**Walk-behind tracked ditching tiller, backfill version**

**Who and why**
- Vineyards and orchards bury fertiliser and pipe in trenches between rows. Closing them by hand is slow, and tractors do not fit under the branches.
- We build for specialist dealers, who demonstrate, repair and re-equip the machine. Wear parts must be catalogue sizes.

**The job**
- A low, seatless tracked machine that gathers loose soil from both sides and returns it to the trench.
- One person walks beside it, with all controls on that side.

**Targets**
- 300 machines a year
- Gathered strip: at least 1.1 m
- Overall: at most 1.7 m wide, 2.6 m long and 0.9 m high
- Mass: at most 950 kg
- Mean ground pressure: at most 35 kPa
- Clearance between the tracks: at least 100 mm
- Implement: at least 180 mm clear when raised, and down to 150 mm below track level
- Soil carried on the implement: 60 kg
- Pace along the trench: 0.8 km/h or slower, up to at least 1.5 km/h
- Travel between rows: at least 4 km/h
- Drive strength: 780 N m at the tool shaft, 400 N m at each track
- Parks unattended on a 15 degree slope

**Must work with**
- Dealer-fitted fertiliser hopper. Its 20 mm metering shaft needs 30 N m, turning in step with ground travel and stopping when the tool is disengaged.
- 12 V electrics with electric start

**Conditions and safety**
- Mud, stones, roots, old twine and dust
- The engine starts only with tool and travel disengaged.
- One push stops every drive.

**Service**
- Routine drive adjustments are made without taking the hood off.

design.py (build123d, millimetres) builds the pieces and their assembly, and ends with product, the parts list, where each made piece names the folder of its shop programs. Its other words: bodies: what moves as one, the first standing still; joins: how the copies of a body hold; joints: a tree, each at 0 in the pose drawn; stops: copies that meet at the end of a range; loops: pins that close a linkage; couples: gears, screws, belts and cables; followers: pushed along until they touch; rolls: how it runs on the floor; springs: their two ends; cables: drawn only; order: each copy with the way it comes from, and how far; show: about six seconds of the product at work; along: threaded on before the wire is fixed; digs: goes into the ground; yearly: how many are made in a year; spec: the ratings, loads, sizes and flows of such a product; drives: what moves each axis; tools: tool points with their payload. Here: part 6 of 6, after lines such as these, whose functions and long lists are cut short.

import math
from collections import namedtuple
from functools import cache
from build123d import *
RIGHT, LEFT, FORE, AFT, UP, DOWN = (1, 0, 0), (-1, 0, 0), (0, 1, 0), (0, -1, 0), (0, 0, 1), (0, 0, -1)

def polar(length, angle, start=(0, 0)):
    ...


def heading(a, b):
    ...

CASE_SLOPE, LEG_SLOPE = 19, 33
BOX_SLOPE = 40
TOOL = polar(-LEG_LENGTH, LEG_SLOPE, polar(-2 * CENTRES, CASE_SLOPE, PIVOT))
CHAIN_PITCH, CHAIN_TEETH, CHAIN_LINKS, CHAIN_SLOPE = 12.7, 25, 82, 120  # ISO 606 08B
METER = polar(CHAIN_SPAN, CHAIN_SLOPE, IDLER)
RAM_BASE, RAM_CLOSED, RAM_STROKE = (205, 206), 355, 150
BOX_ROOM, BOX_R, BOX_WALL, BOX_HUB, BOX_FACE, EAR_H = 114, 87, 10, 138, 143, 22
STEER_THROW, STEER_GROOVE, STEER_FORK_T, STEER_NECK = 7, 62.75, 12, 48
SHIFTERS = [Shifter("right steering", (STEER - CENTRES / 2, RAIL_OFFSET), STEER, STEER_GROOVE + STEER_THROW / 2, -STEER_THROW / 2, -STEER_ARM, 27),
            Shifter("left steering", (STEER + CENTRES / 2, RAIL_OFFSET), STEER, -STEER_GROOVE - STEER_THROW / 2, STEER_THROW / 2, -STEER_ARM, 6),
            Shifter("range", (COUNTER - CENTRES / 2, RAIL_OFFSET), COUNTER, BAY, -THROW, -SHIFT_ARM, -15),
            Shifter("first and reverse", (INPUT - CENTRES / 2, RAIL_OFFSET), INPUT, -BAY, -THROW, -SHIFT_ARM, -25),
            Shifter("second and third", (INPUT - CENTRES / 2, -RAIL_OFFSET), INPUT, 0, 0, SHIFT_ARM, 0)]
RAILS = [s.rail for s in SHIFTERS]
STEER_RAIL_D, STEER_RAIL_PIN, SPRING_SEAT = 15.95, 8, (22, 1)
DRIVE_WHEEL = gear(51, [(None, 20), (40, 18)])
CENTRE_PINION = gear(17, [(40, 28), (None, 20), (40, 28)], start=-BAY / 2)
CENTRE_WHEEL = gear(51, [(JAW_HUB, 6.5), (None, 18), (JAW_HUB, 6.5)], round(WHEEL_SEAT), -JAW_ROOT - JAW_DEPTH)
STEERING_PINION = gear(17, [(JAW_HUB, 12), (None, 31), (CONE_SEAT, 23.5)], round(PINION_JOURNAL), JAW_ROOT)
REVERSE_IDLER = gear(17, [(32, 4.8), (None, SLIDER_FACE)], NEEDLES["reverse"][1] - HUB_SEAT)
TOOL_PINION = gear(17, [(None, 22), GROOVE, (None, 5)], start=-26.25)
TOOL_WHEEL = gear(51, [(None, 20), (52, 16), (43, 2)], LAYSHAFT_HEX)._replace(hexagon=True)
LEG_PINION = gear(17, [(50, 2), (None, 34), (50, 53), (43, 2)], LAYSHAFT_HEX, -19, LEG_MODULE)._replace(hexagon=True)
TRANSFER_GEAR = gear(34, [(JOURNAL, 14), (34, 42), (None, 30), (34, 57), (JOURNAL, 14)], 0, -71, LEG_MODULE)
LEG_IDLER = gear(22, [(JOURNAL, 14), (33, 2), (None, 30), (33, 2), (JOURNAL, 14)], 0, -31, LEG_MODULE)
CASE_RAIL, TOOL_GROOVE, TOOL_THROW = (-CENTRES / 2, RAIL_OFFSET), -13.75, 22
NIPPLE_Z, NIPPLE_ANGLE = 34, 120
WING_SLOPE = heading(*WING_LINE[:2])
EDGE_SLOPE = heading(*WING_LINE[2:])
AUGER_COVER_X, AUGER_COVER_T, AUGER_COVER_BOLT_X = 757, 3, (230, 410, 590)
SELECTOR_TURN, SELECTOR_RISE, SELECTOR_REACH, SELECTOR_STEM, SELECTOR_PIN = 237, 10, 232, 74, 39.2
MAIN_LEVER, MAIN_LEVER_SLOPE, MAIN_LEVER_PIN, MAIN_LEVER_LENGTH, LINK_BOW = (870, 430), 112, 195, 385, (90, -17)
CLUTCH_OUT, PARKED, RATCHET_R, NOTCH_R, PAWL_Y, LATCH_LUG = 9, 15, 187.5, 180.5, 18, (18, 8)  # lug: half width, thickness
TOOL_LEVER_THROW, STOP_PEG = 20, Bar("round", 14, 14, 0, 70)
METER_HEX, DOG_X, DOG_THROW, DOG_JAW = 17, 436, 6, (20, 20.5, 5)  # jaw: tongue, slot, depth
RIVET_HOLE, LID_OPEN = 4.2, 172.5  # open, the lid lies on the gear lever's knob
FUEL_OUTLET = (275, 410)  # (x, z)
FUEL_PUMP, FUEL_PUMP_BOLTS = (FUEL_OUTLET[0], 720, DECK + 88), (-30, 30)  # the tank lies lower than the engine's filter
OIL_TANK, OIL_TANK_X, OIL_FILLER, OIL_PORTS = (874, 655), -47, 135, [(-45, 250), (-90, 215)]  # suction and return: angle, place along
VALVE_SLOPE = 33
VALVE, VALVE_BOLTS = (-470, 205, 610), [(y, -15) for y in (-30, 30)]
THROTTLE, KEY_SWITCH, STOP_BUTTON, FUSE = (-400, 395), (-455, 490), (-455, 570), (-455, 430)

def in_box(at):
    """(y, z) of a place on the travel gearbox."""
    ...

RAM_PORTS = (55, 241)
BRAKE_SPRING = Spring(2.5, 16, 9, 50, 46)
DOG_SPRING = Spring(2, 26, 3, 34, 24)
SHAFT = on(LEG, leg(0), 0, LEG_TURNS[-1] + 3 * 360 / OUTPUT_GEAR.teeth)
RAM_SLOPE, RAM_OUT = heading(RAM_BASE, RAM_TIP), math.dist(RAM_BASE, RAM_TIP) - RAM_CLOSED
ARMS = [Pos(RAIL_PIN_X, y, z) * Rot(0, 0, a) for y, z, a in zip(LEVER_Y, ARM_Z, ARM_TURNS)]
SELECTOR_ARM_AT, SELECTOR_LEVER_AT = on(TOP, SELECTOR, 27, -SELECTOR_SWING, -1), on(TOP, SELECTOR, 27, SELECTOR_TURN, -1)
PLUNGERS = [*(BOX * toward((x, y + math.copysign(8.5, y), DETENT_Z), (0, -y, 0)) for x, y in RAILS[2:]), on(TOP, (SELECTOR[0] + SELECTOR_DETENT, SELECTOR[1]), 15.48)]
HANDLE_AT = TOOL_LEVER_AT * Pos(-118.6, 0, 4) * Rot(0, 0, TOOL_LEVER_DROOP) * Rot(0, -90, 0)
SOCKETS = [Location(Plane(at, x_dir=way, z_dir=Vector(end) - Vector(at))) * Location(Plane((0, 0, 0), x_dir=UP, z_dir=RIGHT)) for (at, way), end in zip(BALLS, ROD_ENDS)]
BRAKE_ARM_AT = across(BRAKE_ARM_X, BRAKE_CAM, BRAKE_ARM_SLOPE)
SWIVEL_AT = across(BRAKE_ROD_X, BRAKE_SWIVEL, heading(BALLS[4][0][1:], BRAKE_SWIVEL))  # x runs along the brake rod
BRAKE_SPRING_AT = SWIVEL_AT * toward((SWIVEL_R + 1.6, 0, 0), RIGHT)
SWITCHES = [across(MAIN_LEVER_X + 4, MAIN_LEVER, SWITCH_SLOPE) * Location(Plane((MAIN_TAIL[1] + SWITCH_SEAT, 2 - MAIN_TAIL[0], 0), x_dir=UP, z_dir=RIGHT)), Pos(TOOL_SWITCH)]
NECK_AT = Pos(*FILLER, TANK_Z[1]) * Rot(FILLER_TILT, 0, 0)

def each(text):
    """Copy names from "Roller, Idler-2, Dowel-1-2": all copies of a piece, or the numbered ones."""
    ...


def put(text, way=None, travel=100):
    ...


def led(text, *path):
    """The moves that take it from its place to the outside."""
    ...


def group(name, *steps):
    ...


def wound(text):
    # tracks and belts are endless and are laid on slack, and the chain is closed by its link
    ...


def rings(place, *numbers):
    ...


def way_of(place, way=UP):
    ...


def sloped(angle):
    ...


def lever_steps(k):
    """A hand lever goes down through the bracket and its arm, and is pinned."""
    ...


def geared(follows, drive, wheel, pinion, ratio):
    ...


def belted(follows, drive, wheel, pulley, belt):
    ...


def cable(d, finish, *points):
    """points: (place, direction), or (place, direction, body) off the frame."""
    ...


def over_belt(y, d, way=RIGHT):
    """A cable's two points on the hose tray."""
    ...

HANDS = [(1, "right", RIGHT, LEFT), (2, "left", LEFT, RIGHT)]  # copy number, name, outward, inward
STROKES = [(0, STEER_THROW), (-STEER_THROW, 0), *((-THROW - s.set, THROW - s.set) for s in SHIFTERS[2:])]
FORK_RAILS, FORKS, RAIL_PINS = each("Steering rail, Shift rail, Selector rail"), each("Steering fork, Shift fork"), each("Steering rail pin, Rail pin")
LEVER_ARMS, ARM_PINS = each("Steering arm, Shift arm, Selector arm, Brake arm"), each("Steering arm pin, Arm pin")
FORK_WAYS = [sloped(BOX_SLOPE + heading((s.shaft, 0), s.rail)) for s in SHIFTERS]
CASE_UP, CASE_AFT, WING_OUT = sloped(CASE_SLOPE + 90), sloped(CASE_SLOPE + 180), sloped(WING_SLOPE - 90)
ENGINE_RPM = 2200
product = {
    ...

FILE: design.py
    "couples": [
        belted("tool input", "crankshaft", "Clutch pulley-2", "Engine pulley-1", "Tool belt-1"),
        {**belted("jockey", "crankshaft", "Jockey-1", "Engine pulley-1", "Tool belt-1"), "crossed": True},
        geared("tool layshaft", "tool input", "Tool wheel-1", "Tool pinion-1", -TOOL_PINION.teeth / TOOL_WHEEL.teeth),
        geared("transfer gear", "tool layshaft", "Transfer gear-1", "Leg pinion-1", -LEG_PINION.teeth / TRANSFER_GEAR.teeth),
        geared("leg gear 1", "transfer gear", "Leg gear-1", "Transfer gear-1", -TRANSFER_GEAR.teeth / LEG_IDLER.teeth),
        *(geared(f"leg gear {k + 1}", f"leg gear {k}", f"Leg gear-{k + 1}", f"Leg gear-{k}", -1) for k in (1, 2)),
        geared("augers", "leg gear 3", "Output gear-1", "Leg gear-3", -1),
        belted("travel input", "crankshaft", "Clutch pulley-1", "Engine pulley-1", "Travel belt-1"),
        geared("reverse idler", "travel input", "Reverse gear-1", "First gear-1", -1),
        geared("countershaft", "reverse idler", "Change wheel 43-1", "Reverse gear-1", -REVERSE_IDLER.teeth / 43),
        geared("range shaft", "countershaft", "Change wheel 34-1", "Ring gear-1", -1),
        geared("steering shaft", "range shaft", "Centre wheel-1", "Centre pinion-1", -CENTRE_PINION.teeth / CENTRE_WHEEL.teeth),
        *(geared(f"{hand} track", "steering shaft", f"Drive wheel-{k}", f"Steering pinion-{k}", -STEERING_PINION.teeth / DRIVE_WHEEL.teeth) for k, hand, _, _ in HANDS),
        *(belted(f"{hand} idler", f"{hand} track", f"Idler-{k}", f"Track sprocket-{k}", f"Track-{k}") for k, hand, _, _ in HANDS),
        *(belted(f"roller {4 * k - j}", f"{hand} idler", f"Roller-{4 * k - j}", f"Idler-{k}", f"Track-{k}") for k, hand, _, _ in HANDS for j in range(4)),
        belted("meter sprocket", "right idler", "Chain sprocket-2", "Chain sprocket-1", "Chain-1"),
        geared("meter shaft", "meter sprocket", "Meter dog-1", "Meter hub-1", 1)],
    "followers": [
        *({"joint": f"detent {k}", "between": [f"Detent ball-{k}", track], "toward": -1} for k, track in enumerate(each("Shift rail, Selector arm"), 1)),
        {"joint": "interlock", "between": ["Interlock pin-1", "Shift rail-3"], "toward": -1},
        *({"joint": name, "between": each(pair), "toward": -1} for name, pair in (
            ("main latch", "Index pin-1, Main clutch lever"), ("tool latch", "Index pin-2, Latch block"),
            ("main switch", "Switch button-1, Main clutch lever"), ("tool switch", "Switch button-2, Release arm-2"))),
        {"joint": "meter dog", "between": ["Meter dog-1", "Meter pin-1"], "toward": 1}],
    "springs": [
        *({"copy": f"Steering spring-{k}", "from": ["frame", [out[0] * (BOX_ROOM + SPRING_SEAT[1]), *in_box(RAILS[k - 1])]],
           "to": [f"{hand} steering rail", [out[0] * (STEER_GROOVE + STEER_FORK_T / 2), *in_box(RAILS[k - 1])]]} for k, hand, out, _ in HANDS),
        {"copy": "Brake spring-1", **{end: ["brake rod", list((BRAKE_SPRING_AT * Pos(0, 0, z)).position)] for end, z in (("from", 0), ("to", BRAKE_SPRING.fitted))}},
        {"copy": "Dog spring-1", "from": ["meter shaft", [DOG_X - DOG_SPRING.fitted, *METER]], "to": ["meter dog", [DOG_X, *METER]]}],
    "stops": [
        *({"joint": f"{hand} steering rail", "at": at, "between": each(pair)} for k, hand, out, _ in HANDS
          for at, pair in ((0, f"Steering pinion-{k}, Centre wheel"), (out[0] * STEER_THROW, f"Brake cone-{k}, Brake cup-{k}"))),
        *({"joint": f"{SHIFTERS[k].name} rail", "at": at, "between": [FORK_RAILS[k], stop]} for k in (2, 3, 4) for at, stop in zip(STROKES[k], each("Lever bracket, Right travel case"))),
        *({"joint": "selector rail", "at": at, "between": ["Selector rail-1", stop]} for at, stop in ((0, "Upper gearcase-1"), (TOOL_THROW, "Gearcase cover-1"))),
        {"joint": "tool clutch", "at": TOOL_LEVER_THROW, "between": ["Tool clutch lever-1", "Stop peg-1"]},
        {"joint": "main clutch", "at": PARKED, "between": ["Main clutch lever-1", "Latch lug-1"]},
        {"joint": "lid", "at": 0, "between": ["Lid-1", "Hood-1"]},
        {"joint": "lid", "at": LID_OPEN, "between": ["Lid-1", "Red knob-1"]}],
    # One 12 V rail, returning through the engine: the 80 Ah battery gives 300 A to start; the flywheel alternator charges it with 15 A through the regulator and the fuse.
    # Starter: 35 mm2 from the battery, switched by its solenoid. Solenoid coil, 20 A: fuse 25 A, key switch (start), start relay, 2.5 mm2.
    # Start relay's coil, 0.15 A: from behind the stop button, through both start switches (NO) to the engine, 1 mm2. It cranks only with the stop released and both levers latched right out.
    # Fuel solenoid, 1 A, and lift pump, 1.5 A: fuse, key switch (run), stop button (NC), 2.5 mm2; without current the fuel is shut off, which stops every drive.
    # Oil, 5 l/min at up to 140 bar: tank, pump, lift valve, both ends of the ram, and back to the tank.
    # Hose ends, clips, ties, the wires' sleeving and the tray's edge trim are not drawn
    "cables": [
        # battery to starter, and to the engine
        cable(10, "red rubber", ((315, 282, 588), AFT), ((255, 195, 622), LEFT), ((180, 182, 632), LEFT), ((-10, 182, 632), LEFT), ((-62, 240, 645), FORE), ((-52, 320, 668), FORE), ((-95, 368, 676), LEFT)),
        cable(10, "black rubber", ((307, 550, 588), LEFT), ((195, 590, 545), LEFT)),
        # starter stud to fuse, fuse to key switch, key switch to start relay, relay to starter solenoid
        cable(4, "red rubber", ((-190, 372, 678), LEFT), *over_belt(331, 4, LEFT), ((-440, 385, 590), FORE), ((-455, 425, 615), UP)),
        cable(4, "red rubber", ((-455, 435, 615), DOWN), ((-455, 460, 592), FORE), ((-455, 484, 613), UP)),
        cable(4, "yellow rubber", ((-461, 492, 613), DOWN), ((-476, 560, 580), FORE), ((-484, 633, 590), UP)),
        cable(4, "yellow rubber", ((-496, 633, 590), DOWN), ((-494, 560, 574), AFT), ((-468, 420, 578), AFT), *over_belt(324, 4), ((-190, 368, 655), RIGHT)),
        # stop button to the relay's coil, on to the main lever's switch and the tool lever's, and to the engine
        cable(3, "green rubber", ((-452, 575, 613), DOWN), ((-462, 620, 578), FORE), ((-484, 647, 590), UP)),
        cable(3, "green rubber", ((-496, 647, 590), DOWN), ((-490, 690, 584), FORE), ((-480, 820, 626), FORE), ((-400, 1000, 644), RIGHT), ((-295, 1005, 644), RIGHT),
              ((-256, 1005, 590), DOWN), ((-258, 1000, 440), DOWN), ((-295, 985, 412), LEFT), ((SWITCHES[0] * Pos(2, 0, 32)).position, way_of(SWITCHES[0], DOWN))),
        cable(3, "green rubber", ((SWITCHES[0] * Pos(-2, 0, 32)).position, way_of(SWITCHES[0])), ((-295, 968, 420), RIGHT), ((-258, 920, 465), AFT), ((-256, 840, 465), AFT),
              ((-215, 816, 420), RIGHT), ((-172, 770, 346), AFT), ((-172, 300, 316), AFT), ((-172, 110, 316), AFT), ((-168, 56, 420), UP), ((-172, 40, 570), UP),
              ((-215, -44, 619), LEFT), ((SWITCHES[1] * Pos(2, 0, 32)).position, DOWN)),
        cable(3, "black rubber", ((SWITCHES[1] * Pos(-2, 0, 32)).position, UP), ((-215, -36, 618), RIGHT), ((-180, 30, 606), FORE), ((-70, 140, 550), RIGHT)),
        # key switch to stop button, on to fuel solenoid and lift pump, and the pump's return
        cable(4, "blue rubber", ((-451, 495, 613), DOWN), ((-453, 530, 590), FORE), ((-455, 565, 613), UP)),
        cable(4, "blue rubber", ((-460, 574, 613), DOWN), ((-484, 480, 578), AFT), ((-480, 390, 590), AFT), *over_belt(310, 4), ((-40, 196, 612), RIGHT), ((130, 196, 612), RIGHT),
              ((175, 205, 530), DOWN), ((175, 253, 490), FORE)),
        cable(4, "blue rubber", ((183, 253, 490), AFT), ((205, 230, 485), RIGHT), ((232, 300, 470), FORE), ((244, 600, 450), FORE), ((262, 692, 428), FORE)),
        cable(4, "black rubber", ((255, 720, 428), LEFT), ((228, 700, 462), UP), ((195, 680, 500), LEFT)),
        # alternator to regulator, regulator to the fused side of the key switch
        cable(5, "black rubber", ((-150, 505, 480), AFT), ((-150, 340, 560), AFT), ((-40, 196, 622), RIGHT), ((150, 196, 622), RIGHT), ((228, 290, 660), FORE), ((157, 405, 672), FORE)),
        cable(4, "red rubber", ((157, 405, 648), AFT), ((240, 290, 648), AFT), ((160, 196, 604), LEFT), ((-40, 196, 604), LEFT), *over_belt(317, 4, LEFT), ((-474, 410, 586), FORE),
              ((-461, 485, 613), UP)),
        # throttle cable
        cable(6, "black rubber", ((*THROTTLE, 625), DOWN), ((-420, 368, 598), AFT), *over_belt(342, 6), ((-40, 185, 596), RIGHT), ((160, 185, 596), RIGHT), ((232, 290, 560), FORE),
              ((195, 430, 500), LEFT)),
        # fuel: tank to lift pump, lift pump to filter
        cable(18, "black rubber", ((FUEL_OUTLET[0], 852, FUEL_OUTLET[1]), AFT), ((FUEL_OUTLET[0], FUEL_PUMP[1] + 48, FUEL_OUTLET[1]), AFT)),
        cable(18, "black rubber", ((FUEL_OUTLET[0], FUEL_PUMP[1] - 48, FUEL_OUTLET[1]), AFT), ((268, 440, 520), sloped(150)), ((284, 340, 590), sloped(155)), ((212, 260, 615), LEFT)),
        # oil: suction, pressure, return, and the ram's two hoses
        cable(18, "black rubber", ((203, 934, 595), sloped(-45)), ((205, 1080, 555), FORE), ((205, 1196, 506), sloped(BOX_SLOPE - 90))),
        cable(14, "black rubber", ((205, 1250, 442), sloped(BOX_SLOPE - 90)), ((215, 1190, 335), AFT), ((222, 800, 400), AFT), ((222, 340, 400), AFT), ((100, 247, 352), LEFT),
              ((-130, 247, 352), LEFT), ((-215, 247, 520), UP), *over_belt(247, 14, LEFT), ((VALVE[0] + 22, 247, 592), LEFT)),
        cable(18, "black rubber", ((VALVE[0] + 22, 226, 592), RIGHT), *over_belt(226, 18), ((-215, 226, 520), DOWN), ((-130, 226, 352), RIGHT), ((100, 226, 352), RIGHT), ((222, 330, 424), FORE),
              ((222, 760, 424), FORE), ((168, 874, 570), UP)),
        *(cable(12, "black rubber", ((VALVE[0] + 22, y, 592), RIGHT), *over_belt(y, 12), ((-215, y, 520), DOWN), loop, ((-40, *polar(port, RAM_SLOPE, RAM_BASE)), RIGHT, "ram"))
          for y, loop, port in zip((206, 189), (((-98, 165, 320), DOWN), ((-98, 80, 335), AFT)), RAM_PORTS))],
    "rolls": {"along": FORE, "wheels": [["roller 2", "Roller-2"]], "driven_by": "roller 2"},
    "drives": [
        {"joint": "crankshaft", "by": ["Engine-1", "Flywheel-1"], "rated": 113, "peak": 128, "speed": 6 * ENGINE_RPM},
        {"joint": "lift", "by": ["Ram barrel-1", "Ram rod-1"], "rated": 2400, "peak": 3800, "speed": 17, "brake": True}],  # 5 l/min, 140 bar; the brake is the oil that the valve shuts in
    "tools": [{"on": "Tool shaft-1", "at": [0, *TOOL], "payload_kg": 60}],
    "digs": each("Auger cover, Auger cover end, Right flight, Left flight, Auger tube, Auger hub, Dirt cup, Right wing, Left wing, Wing rib, Wing stay, Centre share, Right leg half, Left leg half"),
    "spec": {"grams": 840000, "size": [2 * (AUGER_COVER_X + AUGER_COVER_T), None, None], "volts": 12,
             # a track slips on the soil at an estimated 400 N m, long before the engine's full torque reaches it; the augers can take all of it
             "loads": [*({"joint": f"{hand} track", "newton_metres": 400} for _, hand, _, _ in HANDS), {"joint": "augers", "newton_metres": 780}]},
    "order": [
        # the frame, welded in a jig
        put("Cross member-1"), put("Ram lug", AFT), put("Main rail", UP), put("Cross member-2", DOWN),
        *(step for k, _, out, inward in HANDS for step in (put(f"Side beam-{k}", out), put(f"Beam stub-{2 * k - 1}-{2 * k}", out), put(f"Slide nut-{k}", inward, 20))),
        put("Roller channel", DOWN), put("Beam lug-1-2, Engine bed, Pedestal, Front outrigger, Rear outrigger, Long post", UP), put("Pivot pad, Post, Beam lug-3", UP), put("Outer rail", RIGHT),
        put("Tray arm", UP), put("Battery tray", UP), put("Guard arm, Stop peg, Hood bow-1", AFT), put("Cover arm", FORE), put("Hood bow-2", FORE), put("Hood tab", UP),
        put("Latch block", UP), put("Switch bracket, Guard tab", AFT), put("Pivot block", RIGHT), put("Jockey stand", LEFT), put("Pump pad", UP), group("jack", put("Jack screw"), put("Tension nut-3", AFT)), put("@jack", FORE),
        # the travel gearbox is stacked in its right case, which lies open side up; range shaft and layshaft get their right bearings under the press, and are pushed home with them
        *(step for k, hand, out, inward in HANDS for step in (
            group(f"{hand} sprocket", put(f"Sprocket hub-{k}"), put(f"Track sprocket-{k}", out)),
            group(f"{hand} axle tube", put(f"Axle tube-{k}"), put(f"Axle flange-{k}", inward), put(f"Axle mount-{k}", out, 160)),
            group(f"{hand} brake", put(f"Brake cap-{k}"), put(f"Steering needle bearing-{k}", inward)))),
        *(group(f"fork {k}", put(rail), put(piece, RIGHT, 300)) for k, (rail, piece) in enumerate(zip(FORK_RAILS, FORKS), 1)),
        *(group(f"{hand} steering", put(f"Steering pinion-{k}"), put(f"Brake cone-{k}", out), put(f"@fork {k}", FORK_WAYS[k - 1]), put(f"Steering spring-{k}", out, 200)) for k, hand, out, _ in HANDS),
        *(group(f"{hand} axle", put(f"@{hand} axle tube"), put(rings("Axle", 2 * k - 1), inward), put(f"Half axle-{k}", out, 300), put(rings("Axle", 2 * k), out, 130), put(f"Axle seal-{k}", out, 110))
          for k, hand, out, inward in HANDS),
        group("steering shaft", put("Steering shaft"), put("Centre wheel", RIGHT, 130)),
        group("range cluster", put("Range gear"), put("Ring gear-1", LEFT), put("@fork 3", FORK_WAYS[2])),
        group("range shaft", put("Range shaft"), put(rings("Gearbox", 1), RIGHT)),
        group("countershaft", put("Layshaft"), put(rings("Gearbox", 3), RIGHT)),
        group("speed cluster", put("Second gear"), put("Ring gear-2", RIGHT), put("@fork 5", FORK_WAYS[4])),
        group("first gear", put("First gear"), put("@fork 4", FORK_WAYS[3])),
        group("reverse idler", put("Reverse gear"), put("Reverse needle bearing", RIGHT), put("Reverse stud", RIGHT)),
        group("interlock", put("Interlock guide"), put("Interlock pin", sloped(BOX_SLOPE + 90), 120)),
        group("lever bracket", put("Lever bracket"), put("Latch lug", UP), put("Switch lug", LEFT)),
        group("fulcrum", put("Fulcrum plate"), put("Fulcrum lug", LEFT)),
        group("left half", put("Left travel case"), put("Input nose-1", LEFT), put("@left brake", LEFT), put("Brake cap bolt-4-5-6", LEFT), put("Dowel-1, Diamond pin-1", RIGHT, 150),
              put("@left axle", LEFT, 150), put("Flange bolt-5-6-7-8", LEFT, 290),
              *(put(p, RIGHT, 300) for p in ("Brake cup-2", "Cup circlip-2", "@reverse idler", "@left steering", "Drive wheel-2", "End washer-4", "End bolt-4"))),
        group("gearbox", put("Right travel case"), put("@right brake", RIGHT), put("Brake cap bolt-1-2-3, Oil plug-1-2, Breather-3", RIGHT), put("@right axle", RIGHT, 150),
              put("Flange bolt-1-2-3-4", RIGHT, 290), put(rings("Gearbox", 5), LEFT, 150),
              *(put(p, LEFT, 540) for p in (
                  "@range shaft", "@countershaft", "Change wheel 51-1", "Brake cup-1", "Cup circlip-1", "@right steering", "Drive wheel-1", "End washer-3", "End bolt-3", "Change wheel 34-1",
                  "Centre pinion", "@steering shaft", "Range spacer", "@range cluster", "Shaft circlip", "Change wheel 34-2", "Travel input shaft", "@speed cluster", "Change wheel 43-2",
                  "Change wheel 51-2", "@first gear", "Change wheel 43-1")),
              put(rings("Gearbox", 2, 4), LEFT, 320), put("Oil plug-4-5", RIGHT), put("@left half", LEFT, 600), put("Case bolt", RIGHT, 50),
              put("Steering rail seal, Rail seal, Drum seal", LEFT, 120), put(rings("Nose", 1), LEFT), put("Bore circlip-1, Clutch spacer-1", LEFT), put("Nose seal-1", LEFT),
              put("Drum key", sloped(BOX_SLOPE), 20), put("Brake housing, Brake drum, Brake cam", LEFT), put("Brake screw", LEFT),
              *(put(f"Detent plunger-{k}, Detent ball-{k}", way_of(p, DOWN), 30) for k, p in enumerate(PLUNGERS[:3], 1)),
              led("@interlock", (0, *polar(-40, BOX_SLOPE)), (-150, 0, 0)),
              put("Pump, Pump shaft", RIGHT), put("Pump bolt", RIGHT), put("@fulcrum", LEFT), put("Fulcrum bolt", LEFT),
              put(RAIL_PINS[:5], UP, 27), *(put(arm, way_of(p, LEFT), 25) for arm, p in zip(LEVER_ARMS, ARMS[:2])), put(LEVER_ARMS[2:5], UP, 15), put("Bracket spacer", LEFT), put("@lever bracket", LEFT, 250),
              put("Bracket bolt, Guide bolt", LEFT, 130), put("Short anchor spacer", LEFT), put("Release cam-1, Release arm-1", LEFT, 130), put("Short anchor bolt", LEFT), put("Anchor nut", RIGHT, 15),
              *(step for k in (5, 4, 3, 2, 1) for step in lever_steps(k)),
              put("Clutch key-1", sloped(BOX_SLOPE), 20), put("Clutch pulley-1, Clutch hub-1", LEFT), put("End washer-7", LEFT), put("End bolt-7", LEFT),
              *(put(p, out, 120) for k, hand, out, _ in HANDS for p in (f"@{hand} sprocket", f"End washer-{k + 4}", f"End bolt-{k + 4}"))),
        put("@gearbox", FORE, 450),
        *(step for four, out, inward in (("1-2-3-4", RIGHT, LEFT), ("5-6-7-8", LEFT, RIGHT))
          for step in (put(f"Mount bolt-{four}", out), put(f"Mount sleeve-{four}", inward, 80), put(f"Mount nut-{four}", inward, 30))),
        group("brake rod", put("Brake rod"), *(put(p, way_of(SWIVEL_AT, LEFT)) for p in ("Rod lock nut-5", "Ball socket-5, Ball stud-5")),
              *(put(p, way_of(SWIVEL_AT, RIGHT)) for p in ("Brake rod nut-1", "Brake swivel", "Brake rod washer-1", "Brake spring", "Brake rod washer-2", "Brake rod nut-2"))),
        group("main lever", put("Main clutch lever"), put("Flat grip", sloped(MAIN_LEVER_SLOPE)), *(put(p, RIGHT) for p in ("Main clutch link", "Link washer-1", "Link screw-1", "@brake rod", "Brake arm")),
              put("Swivel pin", way_of(SWIVEL_AT, RIGHT), 30)),
        put("Lever nut", AFT, 50), put("Main lever bush", LEFT), led("@main lever", (-14, 0, 0), (0, -90, 0), (-100, 0, 0)), put("Lever washer-1, Link washer-2", LEFT), put("Link screw-2", LEFT), put("Main lever bolt", LEFT, 110),
        put("Arm pin-5", way_of(BRAKE_ARM_AT, AFT), 30), put("Index body-1, Index pin-1", UP), put("Start switch-1, Switch button-1", way_of(SWITCHES[0]), 20), put("Start switch-2, Switch button-2", UP),
        # the running gear
        group("drive hub", put("Drive hub"), put("Chain sprocket-1", RIGHT)),
        *(step for k, hand, out, inward in HANDS for step in (
            group(f"{hand} idler wheel", put(f"Idler-{k}"), put(rings("Idler root", k), inward), put(f"Idler seal-{k}", inward), put(rings("Idler", k), out)),
            group(f"{hand} idler", put(f"Idler slide-{k}"), put(f"Slide lug-{k}", UP), put(f"Idler axle-{k}", out), put(f"@{hand} idler wheel", out),
                  put(f"End washer-{k}", out), put(f"End bolt-{k}", out), put(("@drive hub", "Hub cap")[k - 1], out), put(f"Hub bolt-{3 * k - 2}-{3 * k - 1}-{3 * k}", out, 30)),
            put(f"@{hand} idler", AFT, 300), group(f"{hand} tensioner", put(f"Tension bolt-{k}"), put(f"Tension nut-{k}", AFT, 140)), put(f"@{hand} tensioner", FORE, 120), put(f"Slide screw-{k}", inward, 20))),
        *(step for k in range(1, 9) for step in (
            group(f"roller {k}", put(f"Roller-{k}"), put(rings("Roller", 2 * k), LEFT), put(f"Roller axle-{k}", RIGHT, 130), put(rings("Roller", 2 * k - 1), RIGHT),
                  *(put(f"{name}-{2 * k - 2 + j}", out) for j, _, out, _ in HANDS for name in ("Roller spacer", "Roller seal"))),
            put(f"@roller {k}", DOWN, 120), put(f"Roller bolt-{2 * k - 1}", RIGHT, 30), put(f"Roller bolt-{2 * k}", LEFT, 30))),
        put("Track guide", DOWN, 120), put("Track guide bolt-1-2", RIGHT, 30), put("Track guide bolt-3-4", LEFT, 30),
        led("Track guide nut-1-2", (-20, 0, 0), (0, 0, -100)), led("Track guide nut-3-4", (20, 0, 0), (0, 0, -100)), wound("Track"),
        # the implement
        *(group(f"leg gear {k}", put(f"Leg gear-{k}"), *(put(f"Leg bearing inner-{2 * k - 2 + j}", out) for j, _, out, _ in HANDS)) for k in (1, 2, 3)),
        group("leg cover", put("Right leg half"), put("Leg bearing outer-1-3-5", LEFT)),  # NJ bearings come apart, so each ring is fitted on its own
        group("leg", put("Left leg half"), put("Leg bearing outer-2-4-6, Dowel-3, Diamond pin-3", RIGHT), *(put(f"@leg gear {k}", RIGHT) for k in (1, 2, 3)), put("Output gear", RIGHT),
              put("@leg cover", RIGHT), put("Leg screw", RIGHT), put("Drain plug", DOWN), put("Tool shaft", RIGHT, 220),
              *(step for k, _, out, _ in HANDS for step in (put(rings("Tool", k), out, 160), put(f"Ring nut-{k}", out, 140), put(f"Seal cap-{k}", out, 140), put(f"Tool seal-{k}", out, 130))),
              put("Centre share", RIGHT, 130), put("Seal cap bolt-1-2, Share bolt", RIGHT), put("Seal cap bolt-3-4-5-6", LEFT)),
        group("tool input", put("Tool input shaft"), put("Tool pinion", RIGHT, 140), put("@fork 6", sloped(CASE_SLOPE + heading((0, 0), CASE_RAIL))), put(rings("Case", 5), RIGHT)),
        group("transfer gear", put("Transfer gear"), put(rings("Case", 3), RIGHT), put(rings("Case", 4), LEFT)),
        group("tool layshaft", put("Tool layshaft"), put("Leg pinion", RIGHT, 120), put("Tool wheel", LEFT), put(rings("Case", 1), RIGHT), put(rings("Case", 2), LEFT)),
        group("tool gears", put("@tool layshaft"), put("@transfer gear", CASE_AFT)),  # their wheels overlap, so both shafts go into the case in mesh
        group("case cover", put("Gearcase cover"), put("Trunnion", RIGHT), put("Trunnion screw", RIGHT)),
        group("selector", put("Selector cover"), put("Selector boss", CASE_UP), put("Selector seal", CASE_UP), put("Selector lever", CASE_UP), put("Lever pin-11", way_of(SELECTOR_LEVER_AT, FORE), 22),
              put("Selector arm", sloped(CASE_SLOPE - 90)), put("Arm pin-4", way_of(SELECTOR_ARM_AT, FORE), 30), put("Detent plunger-4, Detent ball-4", CASE_UP), put("Breather-1", CASE_UP),
              put("Red knob-2", way_of(SELECTOR_LEVER_AT * Rot(0, 90 - SELECTOR_RISE, 0)), 30)),
        group("blade", put("Crossbar"), put("Blade strut, Wing rib", sloped(WING_SLOPE)), put("Wing stay", sloped(EDGE_SLOPE - 90)), put("Right wing, Left wing", WING_OUT),
              put("Wing bolt", WING_OUT), put("Stay bolt", sloped(EDGE_SLOPE - 90)), put("Crush sleeve", sloped(WING_SLOPE + 90)), put("Wing nut", sloped(WING_SLOPE + 90))),
        *(step for k, hand, out, inward in HANDS for step in (
            group(f"{hand} stand", put(f"Stand foot-{k}"), put(f"Stand web-{k}", UP), put(f"Stand gusset-{k}", out), put(f"Pivot sleeve-{k}", UP), put(f"Grease nipple-{k}", sloped(NIPPLE_ANGLE))),
            group(f"{hand} auger", put(f"Auger tube-{k}"), put(f"Auger hub-{k}", inward), put(f"Dirt cup-{k}", inward), *(put(p, out, 620) for p in each(f"{hand.title()} flight"))))),
        group("implement", put("Upper gearcase"), put("Input nose-2, Oil plug-3", LEFT), put("Tool needle bearing, Dowel-2, Diamond pin-2", RIGHT, 160),
              led("@tool gears", (16, 0, 0), (0, *polar(60, CASE_SLOPE)), (150, 0, 0)), put("@tool input", RIGHT, 440), put(rings("Nose", 2), LEFT), put("@case cover", RIGHT), put("Cover bolt", RIGHT),
              put("Bore circlip-2, Clutch spacer-2", LEFT), put("Nose seal-2", LEFT), put("Rail pin-4", CASE_UP), put("Dowel-4, Diamond pin-4", CASE_AFT), put("@leg", CASE_AFT), put("Leg bolt", CASE_AFT, 35),
              put("@selector", CASE_UP), put("Selector bolt", CASE_UP, 25), put("Ram barrel, Ram rod", DOWN), put("Ram pin-2", RIGHT, 140), put("End washer-10", LEFT, 330), put("End bolt-10", LEFT, 330),
              put("@right stand", RIGHT), put("@left stand", LEFT, 270), put("Long anchor spacer", LEFT), put("Release cam-2, Release arm-2", LEFT, 130), put("Long anchor bolt", LEFT, 150),
              put("Link standoff", RIGHT, 20), put("Clutch key-2", sloped(CASE_SLOPE), 20), put("Clutch pulley-2, Clutch hub-2", LEFT), put("End washer-8", LEFT), put("End bolt-8", LEFT)),
        put("@implement", AFT, 600), put("Stand bolt", UP, 30), put("Ram pin-1", RIGHT), led("End washer-9", (-20, 0, 0), (0, 0, -250)), led("End bolt-9", (-25, 0, 0), (0, 0, -250)),
        led("@blade", (0, 0, 220), (0, -500, 0)), put("Strut bolt-1", RIGHT, 125), led("Strut bolt-2", (125, 0, 0), (0, 0, 400)), put("Strut nut", LEFT, 20), put("@right auger", RIGHT, 700), put("@left auger", LEFT, 700),
        put("Auger bolt", way_of(SHAFT, FORE), 75), put("Auger nut", way_of(SHAFT, AFT), 20),
        group("auger cover", put("Auger cover"), put("Auger cover end-1", RIGHT), put("Auger cover end-2", LEFT)),
        put("@auger cover", AFT, 300), put("Auger cover bolt", WING_OUT, 30), put("Auger cover nut", sloped(WING_SLOPE + 90), 20),
        # engine, tanks and battery
        put("Engine, Flywheel, Silencer, Intake elbow, Air cleaner, Water cap, Starter, Fuel solenoid, Regulator", UP, 560), put("Engine washer", DOWN), put("Engine bolt", DOWN, 40),
        put("Engine pulley", LEFT), put("Pulley bolt", LEFT, 160),
        group("jockey", put("Jockey axle"), put(rings("Jockey", 1), LEFT), put("Idler spacer, Jockey", LEFT), put(rings("Jockey", 2), LEFT), put("End washer-11", LEFT), put("End bolt-11", LEFT)),
        put("@jockey", LEFT, 330), put("Jockey washer", RIGHT, 50), put("Jockey bolt", RIGHT, 50), wound("Tool belt"), wound("Travel belt"),
        group("oil tank", put("Oil tank tube"), put("Oil socket", UP), *(put(f"Hose stub-{k}", sloped(a)) for k, (a, _) in enumerate(OIL_PORTS, 2)), put("Oil tank end-1", RIGHT),
              put("Oil tank end-2", LEFT), put("Oil tank strap", AFT), put("Breather-2", UP)),
        put("@oil tank", FORE, 200), put("Oil tank bolt", FORE, 20),
        group("fuel tank", put("Tank shell"), put("Tank back", LEFT, 140), put("Filler neck, Hood stay", UP), put("Tank foot", DOWN), put("Hose stub-1", AFT), put("Fuel cap", way_of(NECK_AT))),
        put("@fuel tank", RIGHT), put("Tank washer", DOWN, 20), put("Tank bolt", DOWN, 55), put("Fuel pump", UP), put("Fuel pump bolt", UP),
        put("Battery", UP), put("Pole terminal", UP), put("Battery hook-1", RIGHT, 15), put("Battery hook-2", LEFT, 15), put("Battery strap", UP), put("Hook nut", UP),
        # the meter drive
        group("meter sprocket", put("Meter hub"), put("Chain sprocket-2", RIGHT)),
        group("meter lever", put("Meter lever"), put("Meter pin", DOWN)),
        group("meter drive", put("Meter base"), put("Meter saddle, Meter post", UP), put("Meter gusset", LEFT), put("Meter tube", UP), put(rings("Meter", 1), LEFT), put("Meter shaft", RIGHT, 170),
              put(rings("Meter", 2), RIGHT, 130), put("Meter coupling", LEFT), put("Coupling bolt", UP), put("Coupling nut", DOWN, 30), put("Dog spring", RIGHT, 120), put("Meter dog", RIGHT), put("@meter sprocket", RIGHT),
              put("Meter washer", RIGHT), put("Meter bolt", RIGHT), put("@meter lever", UP), put("Link washer-3", UP), put("Link screw-3", UP)),
        put("@meter drive", UP), led("Base bolt-1", (0, 0, 50), (-32, 0, 0), (0, 0, 200)), put("Base bolt-2", UP), wound("Chain"),
        group("chain guard", put("Chain guard rim"), put("Chain guard face", RIGHT), put("Chain guard strap", sloped(CHAIN_SLOPE + 90))),
        put("@chain guard", RIGHT, 200), put("Strap bolt", UP, 30), put("Strap nut", DOWN, 15),
        *(group(name.lower(), put(name), *(put(p, way_of(SOCKETS[k - 1], LEFT)) for k in ends for p in (f"Rod lock nut-{k}", f"Ball socket-{k}, Ball stud-{k}")))
          for name, ends in (("Clutch rod", (1, 2)), ("Meter rod", (3, 4)))),
        put("@meter rod", UP, 15), led("@clutch rod", (10, 0, 0), (0, -60, 0)),
        # guards and hood
        group("pulley guard", put("Pulley guard rim"), put("Pulley guard face", LEFT)), put("@pulley guard", LEFT, 350), put("Guard bolt", UP),
        group("side cover", put("Side cover"), put("Side cover rear", AFT), put("Side cover front", FORE), put("Hose tray", DOWN), put("Door nut", RIGHT),
              led("Lift valve, Valve lever", (0, *polar(-115, VALVE_SLOPE)), (0, 0, -100), (250, 0, 0)), put("Valve bolt", LEFT),
              put("Key switch, Stop button, Fuse holder, Hand throttle", UP), put("Panel nut", DOWN), put("Start relay", RIGHT), put("Relay bolt", LEFT), put("Relay nut", RIGHT)),
        put("@side cover", LEFT, 300), put("Side cover bolt", UP, 14), put("Belt door", LEFT), put("Door bolt", LEFT),
        put("Rear plate", UP, 250), put("Plate bolt", AFT, 14), put("Hood rail", UP), put("Hood rail bolt", AFT, 30),
        group("hood", put("Hood"), put("Front plate", FORE), put("Shelf bar", RIGHT), put("Shelf arm", RIGHT), put("Lid", UP), put("Lid pull", UP), put("Fixed leaf-1, Lid leaf-1", UP), put("Fixed leaf-2, Lid leaf-2", UP),
              put("Hinge rivet", UP), put("Battery cover", UP), put("Shelf bolt", UP, 45), put("Shelf nut", DOWN, 10)),
        put("@hood", UP, 250), put("Hood bolt-1-2-3-4-5-6", UP), put("Hood bolt-7-8", RIGHT),
        group("tool clutch lever", put("Tool clutch lever"), put("Tool clutch handle", LEFT), put("Round grip", way_of(HANDLE_AT)), put("Index body-2, Index pin-2", AFT)),
        put("Lever bush", AFT), put("@tool clutch lever", AFT, 40), put("Lever washer-2", AFT), put("Tool lever bolt", AFT)],
    "show": [
        {"move": {"lift": -17, "valve lever": 8}, "seconds": 1},
        {"move": {"lift": 5, "valve lever": -8, "crankshaft": -1200}, "seconds": 1.2},
        {"move": {"valve lever": 0, "crankshaft": -7200}, "seconds": 3, "steady": True},
        {"move": {"lift": 0, "tool clutch": TOOL_LEVER_THROW, "main clutch": PARKED}, "seconds": 0.8}]}
